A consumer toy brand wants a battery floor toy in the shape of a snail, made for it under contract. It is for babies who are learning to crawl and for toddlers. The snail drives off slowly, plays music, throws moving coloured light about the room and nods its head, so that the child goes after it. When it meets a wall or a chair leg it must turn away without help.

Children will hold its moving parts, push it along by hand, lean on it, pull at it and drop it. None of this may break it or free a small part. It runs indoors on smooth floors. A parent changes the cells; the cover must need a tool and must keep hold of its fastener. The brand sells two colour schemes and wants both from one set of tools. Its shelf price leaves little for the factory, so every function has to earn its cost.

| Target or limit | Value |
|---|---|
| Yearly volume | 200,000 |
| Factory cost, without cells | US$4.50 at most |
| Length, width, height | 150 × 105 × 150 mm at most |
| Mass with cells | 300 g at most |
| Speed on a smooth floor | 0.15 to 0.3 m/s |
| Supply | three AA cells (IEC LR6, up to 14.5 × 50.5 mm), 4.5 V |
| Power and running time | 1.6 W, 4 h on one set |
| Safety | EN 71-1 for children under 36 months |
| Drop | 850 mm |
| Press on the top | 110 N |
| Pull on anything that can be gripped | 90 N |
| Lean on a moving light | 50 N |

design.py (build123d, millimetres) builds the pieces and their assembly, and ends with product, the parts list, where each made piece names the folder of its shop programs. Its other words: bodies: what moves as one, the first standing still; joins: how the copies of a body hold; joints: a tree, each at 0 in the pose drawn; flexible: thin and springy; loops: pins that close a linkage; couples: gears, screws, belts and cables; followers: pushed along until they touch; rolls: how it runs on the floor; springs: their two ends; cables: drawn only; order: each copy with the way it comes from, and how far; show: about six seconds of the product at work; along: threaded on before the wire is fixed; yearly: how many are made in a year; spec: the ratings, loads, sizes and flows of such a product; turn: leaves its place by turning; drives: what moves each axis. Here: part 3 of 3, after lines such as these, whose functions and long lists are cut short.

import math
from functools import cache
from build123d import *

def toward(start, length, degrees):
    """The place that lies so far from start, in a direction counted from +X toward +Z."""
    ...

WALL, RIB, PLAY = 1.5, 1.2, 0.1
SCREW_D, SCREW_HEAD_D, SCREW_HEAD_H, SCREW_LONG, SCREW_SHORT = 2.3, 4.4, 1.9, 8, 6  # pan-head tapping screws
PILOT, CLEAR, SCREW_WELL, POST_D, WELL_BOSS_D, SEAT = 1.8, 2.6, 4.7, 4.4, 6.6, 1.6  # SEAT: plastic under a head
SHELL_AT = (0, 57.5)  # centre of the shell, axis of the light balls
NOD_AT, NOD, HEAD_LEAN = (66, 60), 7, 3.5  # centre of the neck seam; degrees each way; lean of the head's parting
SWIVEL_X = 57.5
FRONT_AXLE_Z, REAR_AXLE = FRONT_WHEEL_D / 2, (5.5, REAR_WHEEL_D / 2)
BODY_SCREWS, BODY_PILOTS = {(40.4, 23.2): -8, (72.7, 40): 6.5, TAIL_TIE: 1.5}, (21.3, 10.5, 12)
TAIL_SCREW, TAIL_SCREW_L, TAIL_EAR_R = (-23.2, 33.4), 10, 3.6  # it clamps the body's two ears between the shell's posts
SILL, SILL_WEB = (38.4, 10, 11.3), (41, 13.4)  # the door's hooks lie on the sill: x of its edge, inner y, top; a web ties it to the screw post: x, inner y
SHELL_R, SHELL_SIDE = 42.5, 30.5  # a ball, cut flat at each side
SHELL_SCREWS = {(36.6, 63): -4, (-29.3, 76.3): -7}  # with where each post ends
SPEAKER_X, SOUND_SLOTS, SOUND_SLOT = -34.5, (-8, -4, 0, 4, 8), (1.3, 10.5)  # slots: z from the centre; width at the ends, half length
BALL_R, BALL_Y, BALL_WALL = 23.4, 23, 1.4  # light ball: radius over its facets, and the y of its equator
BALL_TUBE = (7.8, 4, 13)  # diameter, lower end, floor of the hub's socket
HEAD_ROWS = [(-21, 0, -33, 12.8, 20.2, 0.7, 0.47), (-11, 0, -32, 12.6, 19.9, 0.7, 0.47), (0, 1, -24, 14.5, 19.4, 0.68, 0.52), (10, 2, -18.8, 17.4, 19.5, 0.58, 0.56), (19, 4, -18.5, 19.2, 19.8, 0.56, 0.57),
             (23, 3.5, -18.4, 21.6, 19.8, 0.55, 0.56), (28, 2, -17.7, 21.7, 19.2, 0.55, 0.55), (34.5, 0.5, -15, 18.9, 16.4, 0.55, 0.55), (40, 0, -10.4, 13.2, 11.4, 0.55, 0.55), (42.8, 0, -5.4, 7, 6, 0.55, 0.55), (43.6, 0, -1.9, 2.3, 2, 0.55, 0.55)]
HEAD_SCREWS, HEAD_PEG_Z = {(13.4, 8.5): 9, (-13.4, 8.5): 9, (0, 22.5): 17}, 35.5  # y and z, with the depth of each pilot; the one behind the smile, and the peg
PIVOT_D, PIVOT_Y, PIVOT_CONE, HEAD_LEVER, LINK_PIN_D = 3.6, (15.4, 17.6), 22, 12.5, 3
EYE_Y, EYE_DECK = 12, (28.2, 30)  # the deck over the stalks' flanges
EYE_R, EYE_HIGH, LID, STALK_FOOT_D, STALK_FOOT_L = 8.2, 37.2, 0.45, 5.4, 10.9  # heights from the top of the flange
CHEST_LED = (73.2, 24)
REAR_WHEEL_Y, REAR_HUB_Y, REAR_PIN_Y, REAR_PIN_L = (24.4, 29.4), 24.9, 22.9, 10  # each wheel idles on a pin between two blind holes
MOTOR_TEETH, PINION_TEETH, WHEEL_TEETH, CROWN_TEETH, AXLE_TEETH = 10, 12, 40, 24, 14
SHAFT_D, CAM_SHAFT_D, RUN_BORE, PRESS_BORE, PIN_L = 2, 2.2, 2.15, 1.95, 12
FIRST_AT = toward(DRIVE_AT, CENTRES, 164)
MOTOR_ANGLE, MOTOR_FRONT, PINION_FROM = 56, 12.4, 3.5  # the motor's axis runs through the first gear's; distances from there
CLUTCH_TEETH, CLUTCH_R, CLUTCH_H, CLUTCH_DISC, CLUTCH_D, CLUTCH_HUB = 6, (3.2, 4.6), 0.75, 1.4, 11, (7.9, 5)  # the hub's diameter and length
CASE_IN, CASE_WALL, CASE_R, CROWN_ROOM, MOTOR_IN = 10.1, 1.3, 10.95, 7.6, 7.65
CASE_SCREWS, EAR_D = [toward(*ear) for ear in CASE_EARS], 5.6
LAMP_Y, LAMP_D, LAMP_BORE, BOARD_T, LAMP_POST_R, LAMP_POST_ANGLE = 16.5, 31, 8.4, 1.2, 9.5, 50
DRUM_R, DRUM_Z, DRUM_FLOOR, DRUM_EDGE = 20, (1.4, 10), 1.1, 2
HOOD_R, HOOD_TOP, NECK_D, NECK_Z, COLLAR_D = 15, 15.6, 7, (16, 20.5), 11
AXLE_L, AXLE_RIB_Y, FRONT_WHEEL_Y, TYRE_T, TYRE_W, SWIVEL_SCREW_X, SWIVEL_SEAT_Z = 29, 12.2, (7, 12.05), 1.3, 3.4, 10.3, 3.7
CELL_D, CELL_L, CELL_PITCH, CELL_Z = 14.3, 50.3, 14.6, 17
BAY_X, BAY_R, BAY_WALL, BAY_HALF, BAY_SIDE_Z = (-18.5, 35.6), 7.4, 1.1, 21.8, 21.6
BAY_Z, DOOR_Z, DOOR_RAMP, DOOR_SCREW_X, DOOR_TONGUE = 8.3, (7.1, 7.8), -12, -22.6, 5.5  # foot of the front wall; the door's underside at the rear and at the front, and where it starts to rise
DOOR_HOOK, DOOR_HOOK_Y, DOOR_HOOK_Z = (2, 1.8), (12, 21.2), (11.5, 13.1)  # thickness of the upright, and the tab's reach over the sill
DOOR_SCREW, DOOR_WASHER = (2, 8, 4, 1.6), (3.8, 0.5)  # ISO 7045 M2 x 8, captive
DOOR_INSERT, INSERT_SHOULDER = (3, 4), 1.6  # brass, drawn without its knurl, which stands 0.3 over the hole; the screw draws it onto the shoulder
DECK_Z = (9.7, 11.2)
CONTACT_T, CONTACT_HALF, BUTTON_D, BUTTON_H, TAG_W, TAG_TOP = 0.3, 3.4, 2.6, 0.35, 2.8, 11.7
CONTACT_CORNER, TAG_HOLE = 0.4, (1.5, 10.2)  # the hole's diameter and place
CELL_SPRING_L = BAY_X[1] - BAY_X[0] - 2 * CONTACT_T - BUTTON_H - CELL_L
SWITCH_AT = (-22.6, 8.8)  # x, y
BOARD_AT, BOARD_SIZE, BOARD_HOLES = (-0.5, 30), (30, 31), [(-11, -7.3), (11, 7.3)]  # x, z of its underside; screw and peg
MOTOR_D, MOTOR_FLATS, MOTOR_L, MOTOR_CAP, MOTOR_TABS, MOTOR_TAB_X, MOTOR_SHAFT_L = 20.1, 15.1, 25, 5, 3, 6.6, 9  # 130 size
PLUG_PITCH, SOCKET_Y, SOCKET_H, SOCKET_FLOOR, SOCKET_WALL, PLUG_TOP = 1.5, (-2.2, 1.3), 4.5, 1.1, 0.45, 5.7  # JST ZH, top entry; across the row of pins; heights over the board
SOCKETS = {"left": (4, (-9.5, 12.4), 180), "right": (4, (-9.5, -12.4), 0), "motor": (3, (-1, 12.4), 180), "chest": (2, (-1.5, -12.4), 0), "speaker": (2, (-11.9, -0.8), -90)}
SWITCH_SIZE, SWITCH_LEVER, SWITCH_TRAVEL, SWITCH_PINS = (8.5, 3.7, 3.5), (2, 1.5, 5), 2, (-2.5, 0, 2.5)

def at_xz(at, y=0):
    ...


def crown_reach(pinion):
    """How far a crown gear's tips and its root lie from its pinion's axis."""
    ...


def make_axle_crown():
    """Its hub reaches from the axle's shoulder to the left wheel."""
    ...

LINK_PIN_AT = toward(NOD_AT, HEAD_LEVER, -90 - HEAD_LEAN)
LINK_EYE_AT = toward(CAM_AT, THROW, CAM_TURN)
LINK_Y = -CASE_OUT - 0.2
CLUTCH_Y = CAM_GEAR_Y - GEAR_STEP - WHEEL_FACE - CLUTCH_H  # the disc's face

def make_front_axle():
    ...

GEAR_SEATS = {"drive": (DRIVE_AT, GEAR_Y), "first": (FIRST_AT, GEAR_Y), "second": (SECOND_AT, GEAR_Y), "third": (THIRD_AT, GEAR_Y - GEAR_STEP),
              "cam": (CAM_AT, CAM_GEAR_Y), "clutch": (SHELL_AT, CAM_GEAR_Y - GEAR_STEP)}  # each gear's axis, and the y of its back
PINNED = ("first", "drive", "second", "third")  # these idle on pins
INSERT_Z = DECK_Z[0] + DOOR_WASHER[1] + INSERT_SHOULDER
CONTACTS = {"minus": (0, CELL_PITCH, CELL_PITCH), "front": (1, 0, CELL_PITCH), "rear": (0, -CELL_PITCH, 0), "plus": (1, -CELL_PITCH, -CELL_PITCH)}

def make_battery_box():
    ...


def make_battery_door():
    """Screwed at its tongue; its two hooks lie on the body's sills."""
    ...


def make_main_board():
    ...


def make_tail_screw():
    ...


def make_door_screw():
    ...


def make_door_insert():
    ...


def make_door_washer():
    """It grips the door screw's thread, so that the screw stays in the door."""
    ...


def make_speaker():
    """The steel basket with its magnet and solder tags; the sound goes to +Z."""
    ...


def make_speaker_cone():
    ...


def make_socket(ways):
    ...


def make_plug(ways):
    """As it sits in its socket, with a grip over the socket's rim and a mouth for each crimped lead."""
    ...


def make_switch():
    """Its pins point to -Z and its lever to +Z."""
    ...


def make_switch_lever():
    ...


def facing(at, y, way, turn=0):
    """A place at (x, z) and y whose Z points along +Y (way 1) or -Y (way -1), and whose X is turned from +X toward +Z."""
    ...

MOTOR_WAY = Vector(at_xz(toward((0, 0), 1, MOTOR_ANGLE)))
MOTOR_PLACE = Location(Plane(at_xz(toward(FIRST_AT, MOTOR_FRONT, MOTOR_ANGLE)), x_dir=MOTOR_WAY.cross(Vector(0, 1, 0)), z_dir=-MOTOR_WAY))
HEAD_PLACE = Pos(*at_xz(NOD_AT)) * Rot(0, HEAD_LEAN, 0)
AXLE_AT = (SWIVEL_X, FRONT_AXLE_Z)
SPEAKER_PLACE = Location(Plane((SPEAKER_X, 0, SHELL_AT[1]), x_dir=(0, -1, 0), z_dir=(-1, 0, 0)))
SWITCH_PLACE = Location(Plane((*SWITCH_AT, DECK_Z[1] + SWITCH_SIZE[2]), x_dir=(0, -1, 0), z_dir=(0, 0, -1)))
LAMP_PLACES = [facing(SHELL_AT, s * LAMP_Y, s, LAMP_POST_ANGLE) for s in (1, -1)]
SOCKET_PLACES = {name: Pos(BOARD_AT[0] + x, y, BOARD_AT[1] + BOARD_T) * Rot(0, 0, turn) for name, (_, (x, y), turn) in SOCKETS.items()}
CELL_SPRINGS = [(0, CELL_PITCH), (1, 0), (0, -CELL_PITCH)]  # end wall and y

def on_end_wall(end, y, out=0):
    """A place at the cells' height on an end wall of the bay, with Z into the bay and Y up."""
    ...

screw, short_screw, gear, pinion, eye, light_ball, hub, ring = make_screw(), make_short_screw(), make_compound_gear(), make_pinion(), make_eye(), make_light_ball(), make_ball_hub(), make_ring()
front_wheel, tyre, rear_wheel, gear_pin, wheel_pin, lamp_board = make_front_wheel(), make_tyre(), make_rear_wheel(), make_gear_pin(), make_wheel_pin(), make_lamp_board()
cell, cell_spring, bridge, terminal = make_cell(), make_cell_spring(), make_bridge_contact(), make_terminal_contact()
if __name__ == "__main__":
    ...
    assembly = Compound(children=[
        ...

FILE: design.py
        facing(AXLE_AT, -AXLE_L / 2, 1) * make_front_axle(),  # Front axle-1
        facing(AXLE_AT, crown_reach(MOTOR_TEETH)[1], -1, 90 + 180 / AXLE_TEETH) * make_axle_crown(),  # Axle crown gear-1
        *[facing(AXLE_AT, s * FRONT_WHEEL_Y[0], s) * front_wheel for s in (1, -1)],  # Front wheel
        *[facing(AXLE_AT, s * (FRONT_WHEEL_Y[0] + 0.9), s) * tyre for s in (1, -1)],  # Tyre
        *[facing(REAR_AXLE, s * REAR_WHEEL_Y[0], s) * rear_wheel for s in (1, -1)],  # Rear wheel
        *[facing(REAR_AXLE, s * REAR_PIN_Y, s) * wheel_pin for s in (1, -1)],  # Wheel pin
        Pos() * make_battery_box(),  # Battery box-1
        Pos() * make_battery_door(),  # Battery door-1
        *[on_end_wall(end, (y0 + y1) / 2) * terminal for end, y0, y1 in CONTACTS.values() if y0 == y1],  # Terminal contact
        *[on_end_wall(end, (y0 + y1) / 2) * bridge for end, y0, y1 in CONTACTS.values() if y0 != y1],  # Bridge contact
        *[on_end_wall(end, y, CONTACT_T) * cell_spring for end, y in CELL_SPRINGS],  # Cell spring
        *[on_end_wall(end, y, CONTACT_T + CELL_SPRING_L) * cell for end, y in CELL_SPRINGS],  # Cell
        SWITCH_PLACE * make_switch(),  # Switch-1
        SWITCH_PLACE * make_switch_lever(),  # Switch lever-1
        Pos(*at_xz(BOARD_AT)) * make_main_board(),  # Main board-1
        *[SOCKET_PLACES[name] * make_socket(SOCKETS[name][0]) for name in ("left", "right")],  # Lamp socket
        *[SOCKET_PLACES[name] * make_plug(SOCKETS[name][0]) for name in ("left", "right")],  # Lamp plug
        SOCKET_PLACES["motor"] * make_socket(SOCKETS["motor"][0]),  # Motor socket-1
        SOCKET_PLACES["motor"] * make_plug(SOCKETS["motor"][0]),  # Motor plug-1
        *[SOCKET_PLACES[name] * make_socket(SOCKETS[name][0]) for name in ("chest", "speaker")],  # Two-way socket
        *[SOCKET_PLACES[name] * make_plug(SOCKETS[name][0]) for name in ("chest", "speaker")],  # Two-way plug
        *[place * lamp_board for place in LAMP_PLACES],  # Lamp board
        SPEAKER_PLACE * make_speaker(),  # Speaker-1
        SPEAKER_PLACE * make_speaker_cone(),  # Speaker cone-1
        *[facing(at, -seat - SEAT, -1) * screw for at, seat in BODY_SCREWS.items()],  # Body screw
        *[facing(at, -seat - SEAT, -1) * screw for at, seat in SHELL_SCREWS.items()],  # Shell screw
        facing(TAIL_SCREW, -WALL - SEAT, -1) * make_tail_screw(),  # Tail screw-1
        *[facing(at, -1.8, -1) * screw for at in CASE_SCREWS],  # Gearbox screw
        *[HEAD_PLACE * Pos(-SEAT, *at) * Rot(0, -90, 0) * screw for at in HEAD_SCREWS],  # Head screw
        *[facing(SHELL_AT, s * (BALL_Y + BALL_TUBE[2] + SEAT), s) * screw for s in (1, -1)],  # Hub screw
        *[Pos(SWIVEL_X + s * SWIVEL_SCREW_X, 0, SWIVEL_SEAT_Z) * Rot(180, 0, 0) * screw for s in (1, -1)],  # Swivel screw
        Pos(DOOR_SCREW_X, 0, DOOR_Z[0]) * Rot(180, 0, 0) * make_door_screw(),  # Door screw-1
        Pos(DOOR_SCREW_X, 0, DECK_Z[0]) * make_door_washer(),  # Door washer-1
        Pos(DOOR_SCREW_X, 0, INSERT_Z + DOOR_INSERT[1]) * make_door_insert(),  # Door insert-1
        Pos(BOARD_AT[0] + BOARD_HOLES[0][0], BOARD_HOLES[0][1], BOARD_AT[1] + BOARD_T) * short_screw,  # Board screw-1
        *[place * Pos(LAMP_POST_R, 0, BOARD_T) * short_screw for place in LAMP_PLACES],  # Board screw
    ])


# ======== Wiring

LEFT, RIGHT, UP, DOWN, FORE, AFT = (0, 1, 0), (0, -1, 0), (0, 0, 1), (0, 0, -1), (1, 0, 0), (-1, 0, 0)
WIRE_D, PAD_PITCH, LAMP_PAD_X = 0.9, 3.6, -12.4  # 28 AWG stranded
SUPPLY_PAD = (-12.8, 4.2)  # the main board's plus pad; the minus pad lies a pitch to its left
TAG_Z, SWITCH_PIN_Z = CELL_Z + TAG_HOLE[1], DECK_Z[1] + SWITCH_SIZE[2] + 2.2


def supply_pad(k):
    return BOARD_AT[0] + SUPPLY_PAD[0], SUPPLY_PAD[1] + k * PAD_PITCH, BOARD_AT[1] + BOARD_T


def plug_way(name, k, above=0):
    """Where a lead enters way k of a plug, or so far above it."""
    return tuple((SOCKET_PLACES[name] * Pos((k - (SOCKETS[name][0] - 1) / 2) * PLUG_PITCH, 0, PLUG_TOP - 1 + above)).position)


def on_motor(along, y, across):
    x, z = toward(toward(FIRST_AT, along, MOTOR_ANGLE), across, MOTOR_ANGLE + 90)
    return x, y, z


def wire(colour, leaves, points, arrives=DOWN):
    ways = [[list(leaves)], *[[]] * (len(points) - 2), [list(arrives)]]
    return {"d": WIRE_D, "finish": f"{colour} plastic", "through": [["body", list(point), *way] for point, way in zip(points, ways)]}


def lamp_wire(name, place, k):
    """It bows to the rear, so that the plug can be lifted out."""
    (x, y, z), (plug_x, plug_y, plug_z) = (place * Pos(LAMP_PAD_X, (k - 1.5) * PAD_PITCH)).position, plug_way(name, k, 2.5)
    bow = (min(x, plug_x) - 6, plug_y, (plug_z + z) / 2 + 1)
    return wire(("white", "red", "green", "blue")[k], UP, [plug_way(name, k), (plug_x, plug_y, plug_z), bow, (x - 2.5, 1.06 * plug_y, z), (x, y, z)], LEFT if y > 0 else RIGHT)


# Supply: three AA cells, 4.5 V, about 0.35 A running and 0.7 A with the motor stalled. The slide switch breaks the plus lead and so stops everything;
# a MOSFET against reversed cells and a resettable fuse of 0.75 A on the main board follow it, and leave a rail 0.1 V under the cells. From that rail hang:
# the motor (three-way plug, two leads), behind a diode that keeps its voltage off the rail when the toy is pushed, and switched by the chip, which reads its current
# on a shunt and cuts it after 1 s over 0.3 A, or at once over 0.7 A; the chest LED (two-way plug, resistor on the board); the speaker (two-way plug, switched by a
# transistor from the chip); and both lamp boards (four-way plugs: a common anode and three cathodes, sunk by the chip). No lead crosses a joint.
MOTOR_BACK, LED_LEADS = MOTOR_FRONT + MOTOR_L + MOTOR_TABS - 0.6, CHEST_LED[0] - 3.6

CABLES = [
    wire("red", AFT, [(BAY_X[1] - CONTACT_T, -CELL_PITCH, TAG_Z), (24, -15.5, 26.6), (0, -15.5, 26.4), (-11, -13.5, 26.4), (-15.6, -7, 26.5), (-16.4, -1, 26.9), (-19.6, 1.6, 26.6), (-20.5, 2.4, 23.4), (-20.5, 2.8, 19.6),
                      (-21.6, 4.2, 17.4), (SWITCH_AT[0], SWITCH_AT[1] - 2.5, SWITCH_PIN_Z)], (-0.3, 1, 0)),
    wire("red", (0.7, 0, 0.7), [(*SWITCH_AT, SWITCH_PIN_Z), (-20.5, 8.6, 20), (-20.4, 8.4, 24), (-19.4, 7.4, 28), (-18.8, 6.2, 32.5), (-16, 5, 35.4), supply_pad(0)]),
    wire("black", (0.5, 0, 0.9), [(BAY_X[0] + CONTACT_T, CELL_PITCH, TAG_Z), (-17.4, 12.6, 31.5), (-16.6, 9.6, 35.2), (-14, 8.1, 34.6), supply_pad(1)]),
    *(wire("yellow", FORE, [(SPEAKER_X + 3.7, y, SHELL_AT[1] - 8.9), (-24, y, 50), (-16, plug_way("speaker", k)[1], 47), plug_way("speaker", k, 4), plug_way("speaker", k)]) for k, y in enumerate((1.3, -1.3))),
    wire("red", LEFT, [on_motor(MOTOR_BACK, 0.8, MOTOR_TAB_X + 0.6), on_motor(40, 4.6, 7.6), on_motor(39.3, 7.8, 8.9), on_motor(36, 8.2, 9.5), on_motor(27, 8, 9.6), on_motor(17, 8.2, 9.9), (41, 12.1, 50.5), (34, 13.6, 46), (20, 13.6, 43.4),
                       (6, 13.4, 43.4), (-1, 12.8, 42.4), plug_way("motor", 2, 3), plug_way("motor", 2)]),
    wire("black", LEFT, [on_motor(MOTOR_BACK, 0.8, -MOTOR_TAB_X - 0.6), on_motor(40.1, 6, -7.8), on_motor(39.2, 9.4, -9), on_motor(35, 9.9, -9.9), on_motor(28, 10, -9.2), (55, 11, 50), (45, 13.2, 47.4), (34, 13.6, 44), (20, 13.6, 41.6),
                         (7, 13.4, 41.6), (1.6, 12.8, 40.8), plug_way("motor", 0)]),
    wire("blue", RIGHT, [(LED_LEADS, -1.27, CHEST_LED[1]), (69.2, -8, 24), (68.4, -11.6, 24.3), (65.5, -13.2, 25.2), (57, -13.4, 29.6), (50, -13.4, 30.6), (30, -13.4, 30.4), (21, -13.4, 32.2), (12, -13.2, 33.8),
                         (7, -13, 35.2), (3.8, -12.8, 38), (1.6, -12.6, 38.7), (-0.4, -12.4, 37.9), plug_way("chest", 1)]),
    wire("white", (0, -0.6, -0.8), [(LED_LEADS, 1.27, CHEST_LED[1]), (69.2, -3, 22.2), (68.6, -10, 22.6), (65, -14.4, 24.6), (57, -14.6, 29.4), (50, -14.6, 30.6), (30, -14.6, 30.6), (21, -14.6, 32.4), (12, -14.4, 34),
                                    (7, -14.2, 35.4), (3, -14, 38.6), (0.4, -13.6, 39.4), (-1.8, -12.8, 38.4), plug_way("chest", 0)]),
    *(lamp_wire(name, place, k) for name, place in zip(("left", "right"), LAMP_PLACES) for k in range(4)),
]


# ======== Product

def copies(name, count):
    return [f"{name}-{k + 1}" for k in range(count)]


def made(folder, material, finish, **more):
    return {"folder": folder, "material": material, "finish": finish, **more}


def hinge(name, on, moves, at, axis=(0, 1, 0), **more):
    return {"name": name, "type": "hinge", "on": on, "moves": moves, "at": list(at), "axis": list(axis), **more}


def put(names, way=None, travel=30):
    names = [names] if isinstance(names, str) else names
    return {"put": names, "from": list(way), "travel": travel} if way else {"put": names}


def plug_in(name, way):
    """From the side, and down into its socket."""
    return {"put": [PLUGGED[name].format("plug")], "path": [[0, 0, SOCKET_H], [0, 40 * way, SOCKET_H]]}


GREEN, NAVY, BLACK, WHITE = "#a6de3c plastic", "#1b2678 plastic", "#17151a plastic", "#f2f0e8 plastic"
POM, WIRE = "acetal (POM)", "cold-heading steel C10C"
HEAD_FORE, HEAD_UP = (Vector(at_xz(toward((0, 0), 1, way - HEAD_LEAN))) for way in (0, 90))
MOTOR = "small brushed DC motor 130, 6 V, 12500 rpm"
SPEAKER = "small loudspeaker 28 x 5, 8 ohm, 0.5 W"
SWITCH = "slide switch SPDT, 8.5 x 3.7, 2 mm travel, lever 5, 0.5 A"
PLUGS = {"Lamp": SOCKETS["left"][0], "Motor": SOCKETS["motor"][0], "Two-way": SOCKETS["chest"][0]}
PLUGGED = {"left": "Lamp {}-1", "right": "Lamp {}-2", "motor": "Motor {}-1", "chest": "Two-way {}-1", "speaker": "Two-way {}-2"}  # the copies of each socket and its plug
STEP = PINION_TEETH / WHEEL_TEETH
SHAFT_RATIO, RUN = CROWN_TEETH / MOTOR_TEETH / STEP * CROWN_TEETH / PINION_TEETH, 1800

product = {
    "name": "Interactive musical snail toy",
    "yearly": 200000,
    "pieces": {
        "Body left": made("body_left", "ABS", GREEN), "Body right": made("body_right", "ABS", GREEN),
        "Fairing left": made("fairing_left", "ABS", GREEN), "Fairing right": made("fairing_right", "ABS", GREEN),
        "Chest lens": made("chest_lens", "PC", "#3a48f0 plastic"),
        "Shell left": made("shell_left", "ABS", NAVY), "Shell right": made("shell_right", "ABS", NAVY),
        "Top panel": made("top_panel", "PC", "#23202e plastic"),
        "Ring": made("ring", "ABS", "#e4f4fa plastic"), "Light ball": made("light_ball", "PC", "clear"), "Ball hub": made("ball_hub", POM, WHITE),
        "Face": made("face", "ABS", GREEN), "Nape": made("nape", "ABS", GREEN), "Eye": made("eye", "silicone", GREEN),
        "Gearbox left": made("gearbox_left", "ABS", WHITE), "Gearbox right": made("gearbox_right", "ABS", WHITE),
        "Pinion": made("pinion", POM, WHITE), "First gear": made("first_gear", POM, WHITE), "Compound gear": made("compound_gear", POM, WHITE),
        "Upright crown gear": made("upright_crown", POM, WHITE), "Axle crown gear": made("axle_crown", POM, WHITE),
        "Clutch gear": made("clutch_gear", POM, WHITE), "Clutch disc": made("clutch_disc", POM, WHITE), "Clutch spring": made("clutch_spring", "spring steel", "steel"),
        "Eccentric": made("eccentric", POM, WHITE), "Head link": made("head_link", POM, WHITE),
        "Cam shaft": made("cam_shaft", WIRE, "nickel"), "Cross shaft": made("cross_shaft", WIRE, "nickel"),
        "Upright shaft": made("upright_shaft", WIRE, "nickel"), "Front axle": made("front_axle", WIRE, "nickel"),
        "Swivel hood": made("swivel_hood", POM, BLACK), "Swivel drum": made("swivel_drum", "ABS", BLACK),
        "Front wheel": made("front_wheel", "PP", BLACK), "Tyre": made("tyre", "TPE", "black rubber"), "Rear wheel": made("rear_wheel", "PP", BLACK),
        "Battery box": made("battery_box", "ABS", GREEN), "Battery door": made("battery_door", "PC", GREEN),
        "Terminal contact": made("terminal_contact", "steel DC01", "nickel"), "Bridge contact": made("bridge_contact", "steel DC01", "nickel"),
        "Cell spring": made("cell_spring", "spring steel", "nickel"),
        "Main board": made("main_board", "FR4", "green"), "Lamp board": made("lamp_board", "FR4", "white"),
        "Motor": {"bought": MOTOR, "material": "steel", "finish": "zinc steel", "grams": 16.6},
        "Motor shaft": {"bought": MOTOR, "material": "steel", "finish": "steel", "grams": 0.27},
        "Speaker": {"bought": SPEAKER, "material": "zinc steel", "finish": "zinc steel", "grams": 5.3},
        "Speaker cone": {"bought": SPEAKER, "material": "polyester film", "finish": "black", "grams": 0.16, "flexible": True},
        "Switch": {"bought": SWITCH, "material": "zinc steel", "finish": "zinc steel", "grams": 0.24},
        "Switch lever": {"bought": SWITCH, "material": "pom", "finish": "black plastic", "grams": 0.04},
        **{f"{name} socket": {"bought": f"JST ZH header B{ways}B-ZR, {ways} way, 1 A", "material": "nylon", "finish": "white plastic", "grams": 0.03 * ways} for name, ways in PLUGS.items()},
        **{f"{name} plug": {"bought": f"JST ZH plug ZHR-{ways} with crimp contacts, {ways} way, 1 A", "material": "nylon", "finish": "white plastic", "grams": 0.025 * ways} for name, ways in PLUGS.items()},
        "Chest LED": {"bought": "LED 3", "finish": "clear"}, "Cell": {"bought": "CELL AA", "grams": 23},
        "Gear pin": {"bought": f"ISO2338 {SHAFT_D}x{PIN_L}"}, "Wheel pin": {"bought": f"ISO2338 {SHAFT_D}x{REAR_PIN_L}"},
        **{f"{name} screw": {"bought": f"TAPPING {SCREW_D}x{SCREW_LONG}"} for name in ("Body", "Shell", "Gearbox", "Head", "Hub", "Swivel")},
        "Board screw": {"bought": f"TAPPING {SCREW_D}x{SCREW_SHORT}"}, "Tail screw": {"bought": f"TAPPING {SCREW_D}x{TAIL_SCREW_L}"},
        "Door screw": {"bought": f"ISO7045 M{DOOR_SCREW[0]}x{DOOR_SCREW[1]}"}, "Door insert": {"bought": f"INSERT M{DOOR_SCREW[0]}x{DOOR_INSERT[1]}"},
        "Door washer": {"bought": "retaining washer for a captive screw M2, 3.8 x 0.5", "material": "nylon", "finish": "white plastic", "grams": 0.01},
    },
    "bodies": {
        "body": ["Body left-1"],
        "motor rotor": ["Motor shaft-1", "Pinion-1"],
        "first gear": ["First gear-1"], "drive gear": ["Compound gear-1"], "second gear": ["Compound gear-2"], "third gear": ["Compound gear-3"],
        "cam": ["Compound gear-4", "Cam shaft-1", "Eccentric-1"], "link": ["Head link-1"],
        "head": ["Face-1", "Nape-1", *copies("Eye", 2), *copies("Head screw", 3)],
        "clutch gear": ["Clutch gear-1"], "clutch disc": ["Clutch disc-1"],
        "light balls": ["Cross shaft-1", *copies("Ball hub", 2), *copies("Light ball", 2), *copies("Hub screw", 2)],
        "upright shaft": ["Upright shaft-1", "Upright crown gear-1", "Pinion-2"],
        "swivel": ["Swivel hood-1", "Swivel drum-1", *copies("Swivel screw", 2)],
        "front wheels": ["Front axle-1", "Axle crown gear-1", *copies("Front wheel", 2), *copies("Tyre", 2)],
        "left rear wheel": ["Rear wheel-1"], "right rear wheel": ["Rear wheel-2"], "switch lever": ["Switch lever-1"],
    },
    "joins": [
        ["Pinion-1", "Motor shaft-1", "press"], ["Pinion-2", "Upright shaft-1", "press"], ["Upright crown gear-1", "Upright shaft-1", "press"],
        ["Axle crown gear-1", "Front axle-1", "press"], ["Compound gear-4", "Cam shaft-1", "press"], ["Eccentric-1", "Cam shaft-1", "press"],
        ["Chest LED-1", "Chest lens-1", "glue"],
        *([wheel, "Front axle-1", "press"] for wheel in copies("Front wheel", 2)), *([hub, "Cross shaft-1", "press"] for hub in copies("Ball hub", 2)),
        *([tyre, wheel, "press"] for tyre, wheel in zip(copies("Tyre", 2), copies("Front wheel", 2))),  # stretched over the rim
        *([copy.format("socket"), "Main board-1", "solder"] for copy in PLUGGED.values()),
        *([copy.format("plug"), copy.format("socket"), "press"] for copy in PLUGGED.values()),
        ["Door insert-1", "Battery box-1", "press"],  # set with heat
        ["Door washer-1", "Door screw-1", "press"], ["Speaker-1", "Shell left-1", "glue"],
        ["Ring-1", "Shell left-1", "glue"], ["Ring-2", "Shell right-1", "glue"],
        ["Fairing left-1", "Body left-1", "glue"], ["Fairing right-1", "Body right-1", "glue"],
        ["Cell spring-1", "Terminal contact-1", "solder"], ["Cell spring-2", "Bridge contact-1", "solder"], ["Cell spring-3", "Bridge contact-2", "solder"],
        *([contact, "Battery box-1", "press"] for contact in copies("Terminal contact", 2) + copies("Bridge contact", 2)),  # only their barbs grip
    ],
    "joints": [
        hinge("motor", "body", "motor rotor", MOTOR_PLACE.position, MOTOR_WAY),
        *(hinge(f"{name} gear", "body", f"{name} gear", at_xz(*GEAR_SEATS[name])) for name in PINNED),
        hinge("cam", "body", "cam", at_xz(*GEAR_SEATS["cam"])),
        hinge("link", "cam", "link", at_xz(LINK_EYE_AT, LINK_Y)),
        hinge("nod", "body", "head", at_xz(NOD_AT), range=[-NOD, NOD]),  # the driven swing; a hand pushes it on to its stops, 7.6 degrees back and 9.5 forward
        hinge("lights", "body", "clutch gear", at_xz(*GEAR_SEATS["clutch"])),
        hinge("clutch", "clutch gear", "light balls", at_xz(SHELL_AT), RIGHT, holds_by=["Clutch disc-1", "Clutch gear-1"]),
        {"name": "clutch lift", "type": "slide", "on": "light balls", "moves": "clutch disc", "at": at_xz(SHELL_AT, CLUTCH_Y), "axis": list(RIGHT), "range": [0, CLUTCH_H]},
        # Either the wheels roll, or the shaft carries the swivel round. The swivel's neck turns in the gearbox and the shaft in that neck;
        # the two joints stand here the other way round, so that the wheels follow the difference of both turns
        hinge("upright shaft", "body", "upright shaft", (SWIVEL_X, 0, NECK_Z[0]), UP),
        hinge("swivel", "upright shaft", "swivel", (SWIVEL_X, 0, NECK_Z[0]), UP),
        hinge("front wheels", "swivel", "front wheels", at_xz(AXLE_AT)),
        hinge("left rear wheel", "body", "left rear wheel", at_xz(REAR_AXLE, sum(REAR_WHEEL_Y) / 2)),
        hinge("right rear wheel", "body", "right rear wheel", at_xz(REAR_AXLE, -sum(REAR_WHEEL_Y) / 2)),
        {"name": "switch", "type": "slide", "on": "body", "moves": "switch lever", "at": [*SWITCH_AT, DECK_Z[1]], "axis": list(RIGHT), "range": [0, SWITCH_TRAVEL]},
    ],
    "loops": [{"between": ["link", "head"], "at": at_xz(LINK_PIN_AT, -PIVOT_Y[0]), "axis": list(LEFT)}],
    "couples": [
        {"follows": "first gear", "drive": "motor", "ratio": -MOTOR_TEETH / CROWN_TEETH, "between": ["First gear-1", "Pinion-1"]},
        {"follows": "drive gear", "drive": "first gear", "ratio": -STEP, "between": ["Compound gear-1", "First gear-1"]},
        {"follows": "upright shaft", "drive": "drive gear", "ratio": PINION_TEETH / CROWN_TEETH, "between": ["Upright crown gear-1", "Compound gear-1"]},
        {"follows": "front wheels", "drive": "swivel", "ratio": MOTOR_TEETH / AXLE_TEETH, "between": ["Axle crown gear-1", "Pinion-2"]},
        {"follows": "second gear", "drive": "first gear", "ratio": -STEP, "between": ["Compound gear-2", "First gear-1"]},
        {"follows": "third gear", "drive": "second gear", "ratio": -STEP, "between": ["Compound gear-3", "Compound gear-2"]},
        {"follows": "cam", "drive": "third gear", "ratio": -STEP, "between": ["Compound gear-4", "Compound gear-3"]},
        {"follows": "lights", "drive": "cam", "ratio": -STEP, "between": ["Clutch gear-1", "Compound gear-4"]},
    ],
    "followers": [{"joint": "clutch lift", "between": ["Clutch disc-1", "Clutch gear-1"], "toward": -1}],
    "springs": [{"copy": "Clutch spring-1", "from": ["body", at_xz(SHELL_AT, -CASE_IN)], "to": ["clutch disc", at_xz(SHELL_AT, CLUTCH_Y - CLUTCH_DISC)]}],
    "drives": [{"joint": "motor", "by": ["Motor-1", "Motor shaft-1"], "rated": 0.0006, "peak": 0.0018, "speed": 40000}],  # on the 3.8 V that reach it
    "rolls": {"along": list(FORE), "wheels": [["front wheels", *copies("Tyre", 2)], ["left rear wheel", "Rear wheel-1"], ["right rear wheel", "Rear wheel-2"]], "driven_by": "front wheels"},
    "cables": CABLES,
    # Motor, lamp boards, chest LED and speaker have their leads and plugs soldered on before they are fitted, and the motor's are laid along the gearbox before the head is closed.
    # The three supply leads are soldered to tags, switch and board while the battery box lies open on the bench. Leads have no steps of their own
    "order": [
        {"group": "axle", "steps": [put("Front axle-1"), put("Axle crown gear-1", LEFT, 16), put("Front wheel-1", LEFT, 10), put("Front wheel-2", RIGHT, 10), put("Tyre-1", LEFT, 10), put("Tyre-2", RIGHT, 10)]},
        {"group": "upright", "steps": [put("Upright shaft-1"), put("Pinion-2", DOWN, 8)]},
        {"group": "swivel", "steps": [put("Swivel hood-1"), put("@upright", DOWN), put("Upright crown gear-1", UP, 10), put("@axle", DOWN, 15), put("Swivel drum-1", DOWN, 15), put(copies("Swivel screw", 2), DOWN, 14)]},
        {"group": "motor", "steps": [put(["Motor-1", "Motor shaft-1"]), put("Pinion-1", -MOTOR_WAY, 8)]},
        {"group": "cam", "steps": [put("Cam shaft-1"), put("Compound gear-4", LEFT, 12)]},
        {"group": "cross", "steps": [put("Cross shaft-1"), put("Clutch disc-1", RIGHT), put("Clutch gear-1", LEFT)]},
        {"group": "works", "steps": [
            put("Gearbox left-1"), put(copies("Gear pin", 4), RIGHT), put(["Compound gear-1", "Compound gear-2"], RIGHT), put("First gear-1", RIGHT), put("Compound gear-3", RIGHT),
            put("@cam", RIGHT), put("@cross", RIGHT, 40), put("Clutch spring-1", RIGHT), put("@swivel", RIGHT, 45), put("@motor", RIGHT), put("Gearbox right-1", RIGHT, 40), put(copies("Gearbox screw", 3), RIGHT),
            put("Head link-1", RIGHT, 15), put("Eccentric-1", RIGHT, 10),
            {"put": ["Nape-1"], "path": [list(HEAD_FORE * -5), [-5, 0, 70]]}, put(copies("Eye", 2), HEAD_FORE, 20), put("Face-1", HEAD_FORE, 35), put(copies("Head screw", 3), -HEAD_FORE, 30),
            put("Lamp board-1", LEFT, 12), put("Lamp board-2", RIGHT, 12), put("Board screw-2", LEFT, 14), put("Board screw-3", RIGHT, 14),
            put("Ball hub-1", LEFT, 15), put("Ball hub-2", RIGHT, 15)]},
        {"group": "minus contact", "steps": [put("Terminal contact-1"), put("Cell spring-1", FORE, 5)]},
        {"group": "front contact", "steps": [put("Bridge contact-1"), put("Cell spring-2", AFT, 5)]},
        {"group": "rear contact", "steps": [put("Bridge contact-2"), put("Cell spring-3", FORE, 5)]},
        {"group": "board", "steps": [put("Main board-1"), put([copy.format("socket") for copy in PLUGGED.values()], UP, 8)]},
        {"group": "bay", "steps": [put("Battery box-1"), put("Door insert-1", UP, 18), put("@minus contact", DOWN, 22), put("@front contact", DOWN, 15), put("@rear contact", DOWN, 15), put("Terminal contact-2", DOWN, 22),
                                   put(["Switch-1", "Switch lever-1"], UP), put("@board", UP, 10), put("Board screw-1", UP, 12)]},
        {"group": "door", "steps": [put("Battery door-1"), put("Door screw-1", DOWN, 10), put("Door washer-1", UP, 8)]},
        {"group": "lens", "steps": [put("Chest lens-1"), put("Chest LED-1", AFT, 12)]},
        {"group": "left shell", "steps": [put("Shell left-1"), put("Ring-1", RIGHT, 35), put(["Speaker-1", "Speaker cone-1"], RIGHT, 20), put("Top panel-1", RIGHT, 30)]},
        {"group": "right shell", "steps": [put("Shell right-1"), put("Ring-2", LEFT, 35)]},
        put("Body left-1"), put("@lens", RIGHT, 45), {"put": ["@works"], "path": [[0, -4, 0], [-2.7, -4, 0], [-2.7, -75, 0]]}, put("@bay", RIGHT, 50), put("Body right-1", RIGHT, 50), put(copies("Body screw", 3), RIGHT, 55),
        plug_in("left", 1), plug_in("motor", 1), plug_in("right", -1), plug_in("chest", -1), put("Light ball-1", LEFT, 20), put("Hub screw-1", LEFT, 20),
        put("Wheel pin-1", LEFT, 30), put("Rear wheel-1", LEFT, 30), put("Fairing left-1", LEFT, 30), put("Wheel pin-2", RIGHT, 30), put("Rear wheel-2", RIGHT, 30), put("Fairing right-1", RIGHT, 30),
        put("@left shell", LEFT, 75), plug_in("speaker", -1), put("Light ball-2", RIGHT, 20), put("Hub screw-2", RIGHT, 20), put("@right shell", RIGHT, 50), put([*copies("Shell screw", 2), "Tail screw-1"], RIGHT, 55),
        *(put(cell, DOWN) for cell in copies("Cell", 3)),  # each goes in minus end first, against its spring
        {"put": ["@door"], "turn": {"at": [SILL[0], 0, DOOR_HOOK_Z[0]], "axis": list(RIGHT), "angle": 7}, "path": [[-2, 0, -0.2], [-2, 0, -15]]},  # hooked onto the sills, and drawn shut by its screw
    ],
    "show": [{"move": {"switch": SWITCH_TRAVEL}, "seconds": 0.4}, {"light": True, "seconds": 0.2},
             {"move": {"motor": -RUN * SHAFT_RATIO, "swivel": RUN}, "seconds": 2.4, "steady": True},
             {"move": {"motor": -(RUN + 360) * SHAFT_RATIO}, "seconds": 0.8, "steady": True},
             {"move": {"motor": -(2 * RUN + 360) * SHAFT_RATIO, "swivel": 2 * RUN}, "seconds": 2.4, "steady": True}],
    "spec": {"grams": 248, "size": [131, 93, 133], "volts": 4.5, "watts": 1.6, "run_hours": 4,
             "loads": [{"on": "Top panel-1", "newtons": 110, "way": list(DOWN), "at": [0, 0, SHELL_AT[1] + SHELL_R]},
                       {"on": "Face-1", "newtons": 90, "way": list(UP), "at": list((HEAD_PLACE * Pos(1, 0, HEAD_ROWS[-1][0])).position)},
                       {"on": "Eye-1", "newtons": 90, "way": list(HEAD_UP), "at": list((HEAD_PLACE * Pos(0, EYE_Y, EYE_DECK[0] + EYE_HIGH)).position)},
                       {"on": "Light ball-1", "newtons": 50, "way": list(DOWN), "at": [0, BALL_Y + BALL_R / 2, SHELL_AT[1] + BALL_R * math.cos(math.radians(30))]},  # a child leans on it; after 1 mm the ring bears it
                       {"on": "Swivel drum-1", "newtons": 90, "way": list(DOWN), "at": [SWIVEL_X, 0, DRUM_Z[0]]}]},
}
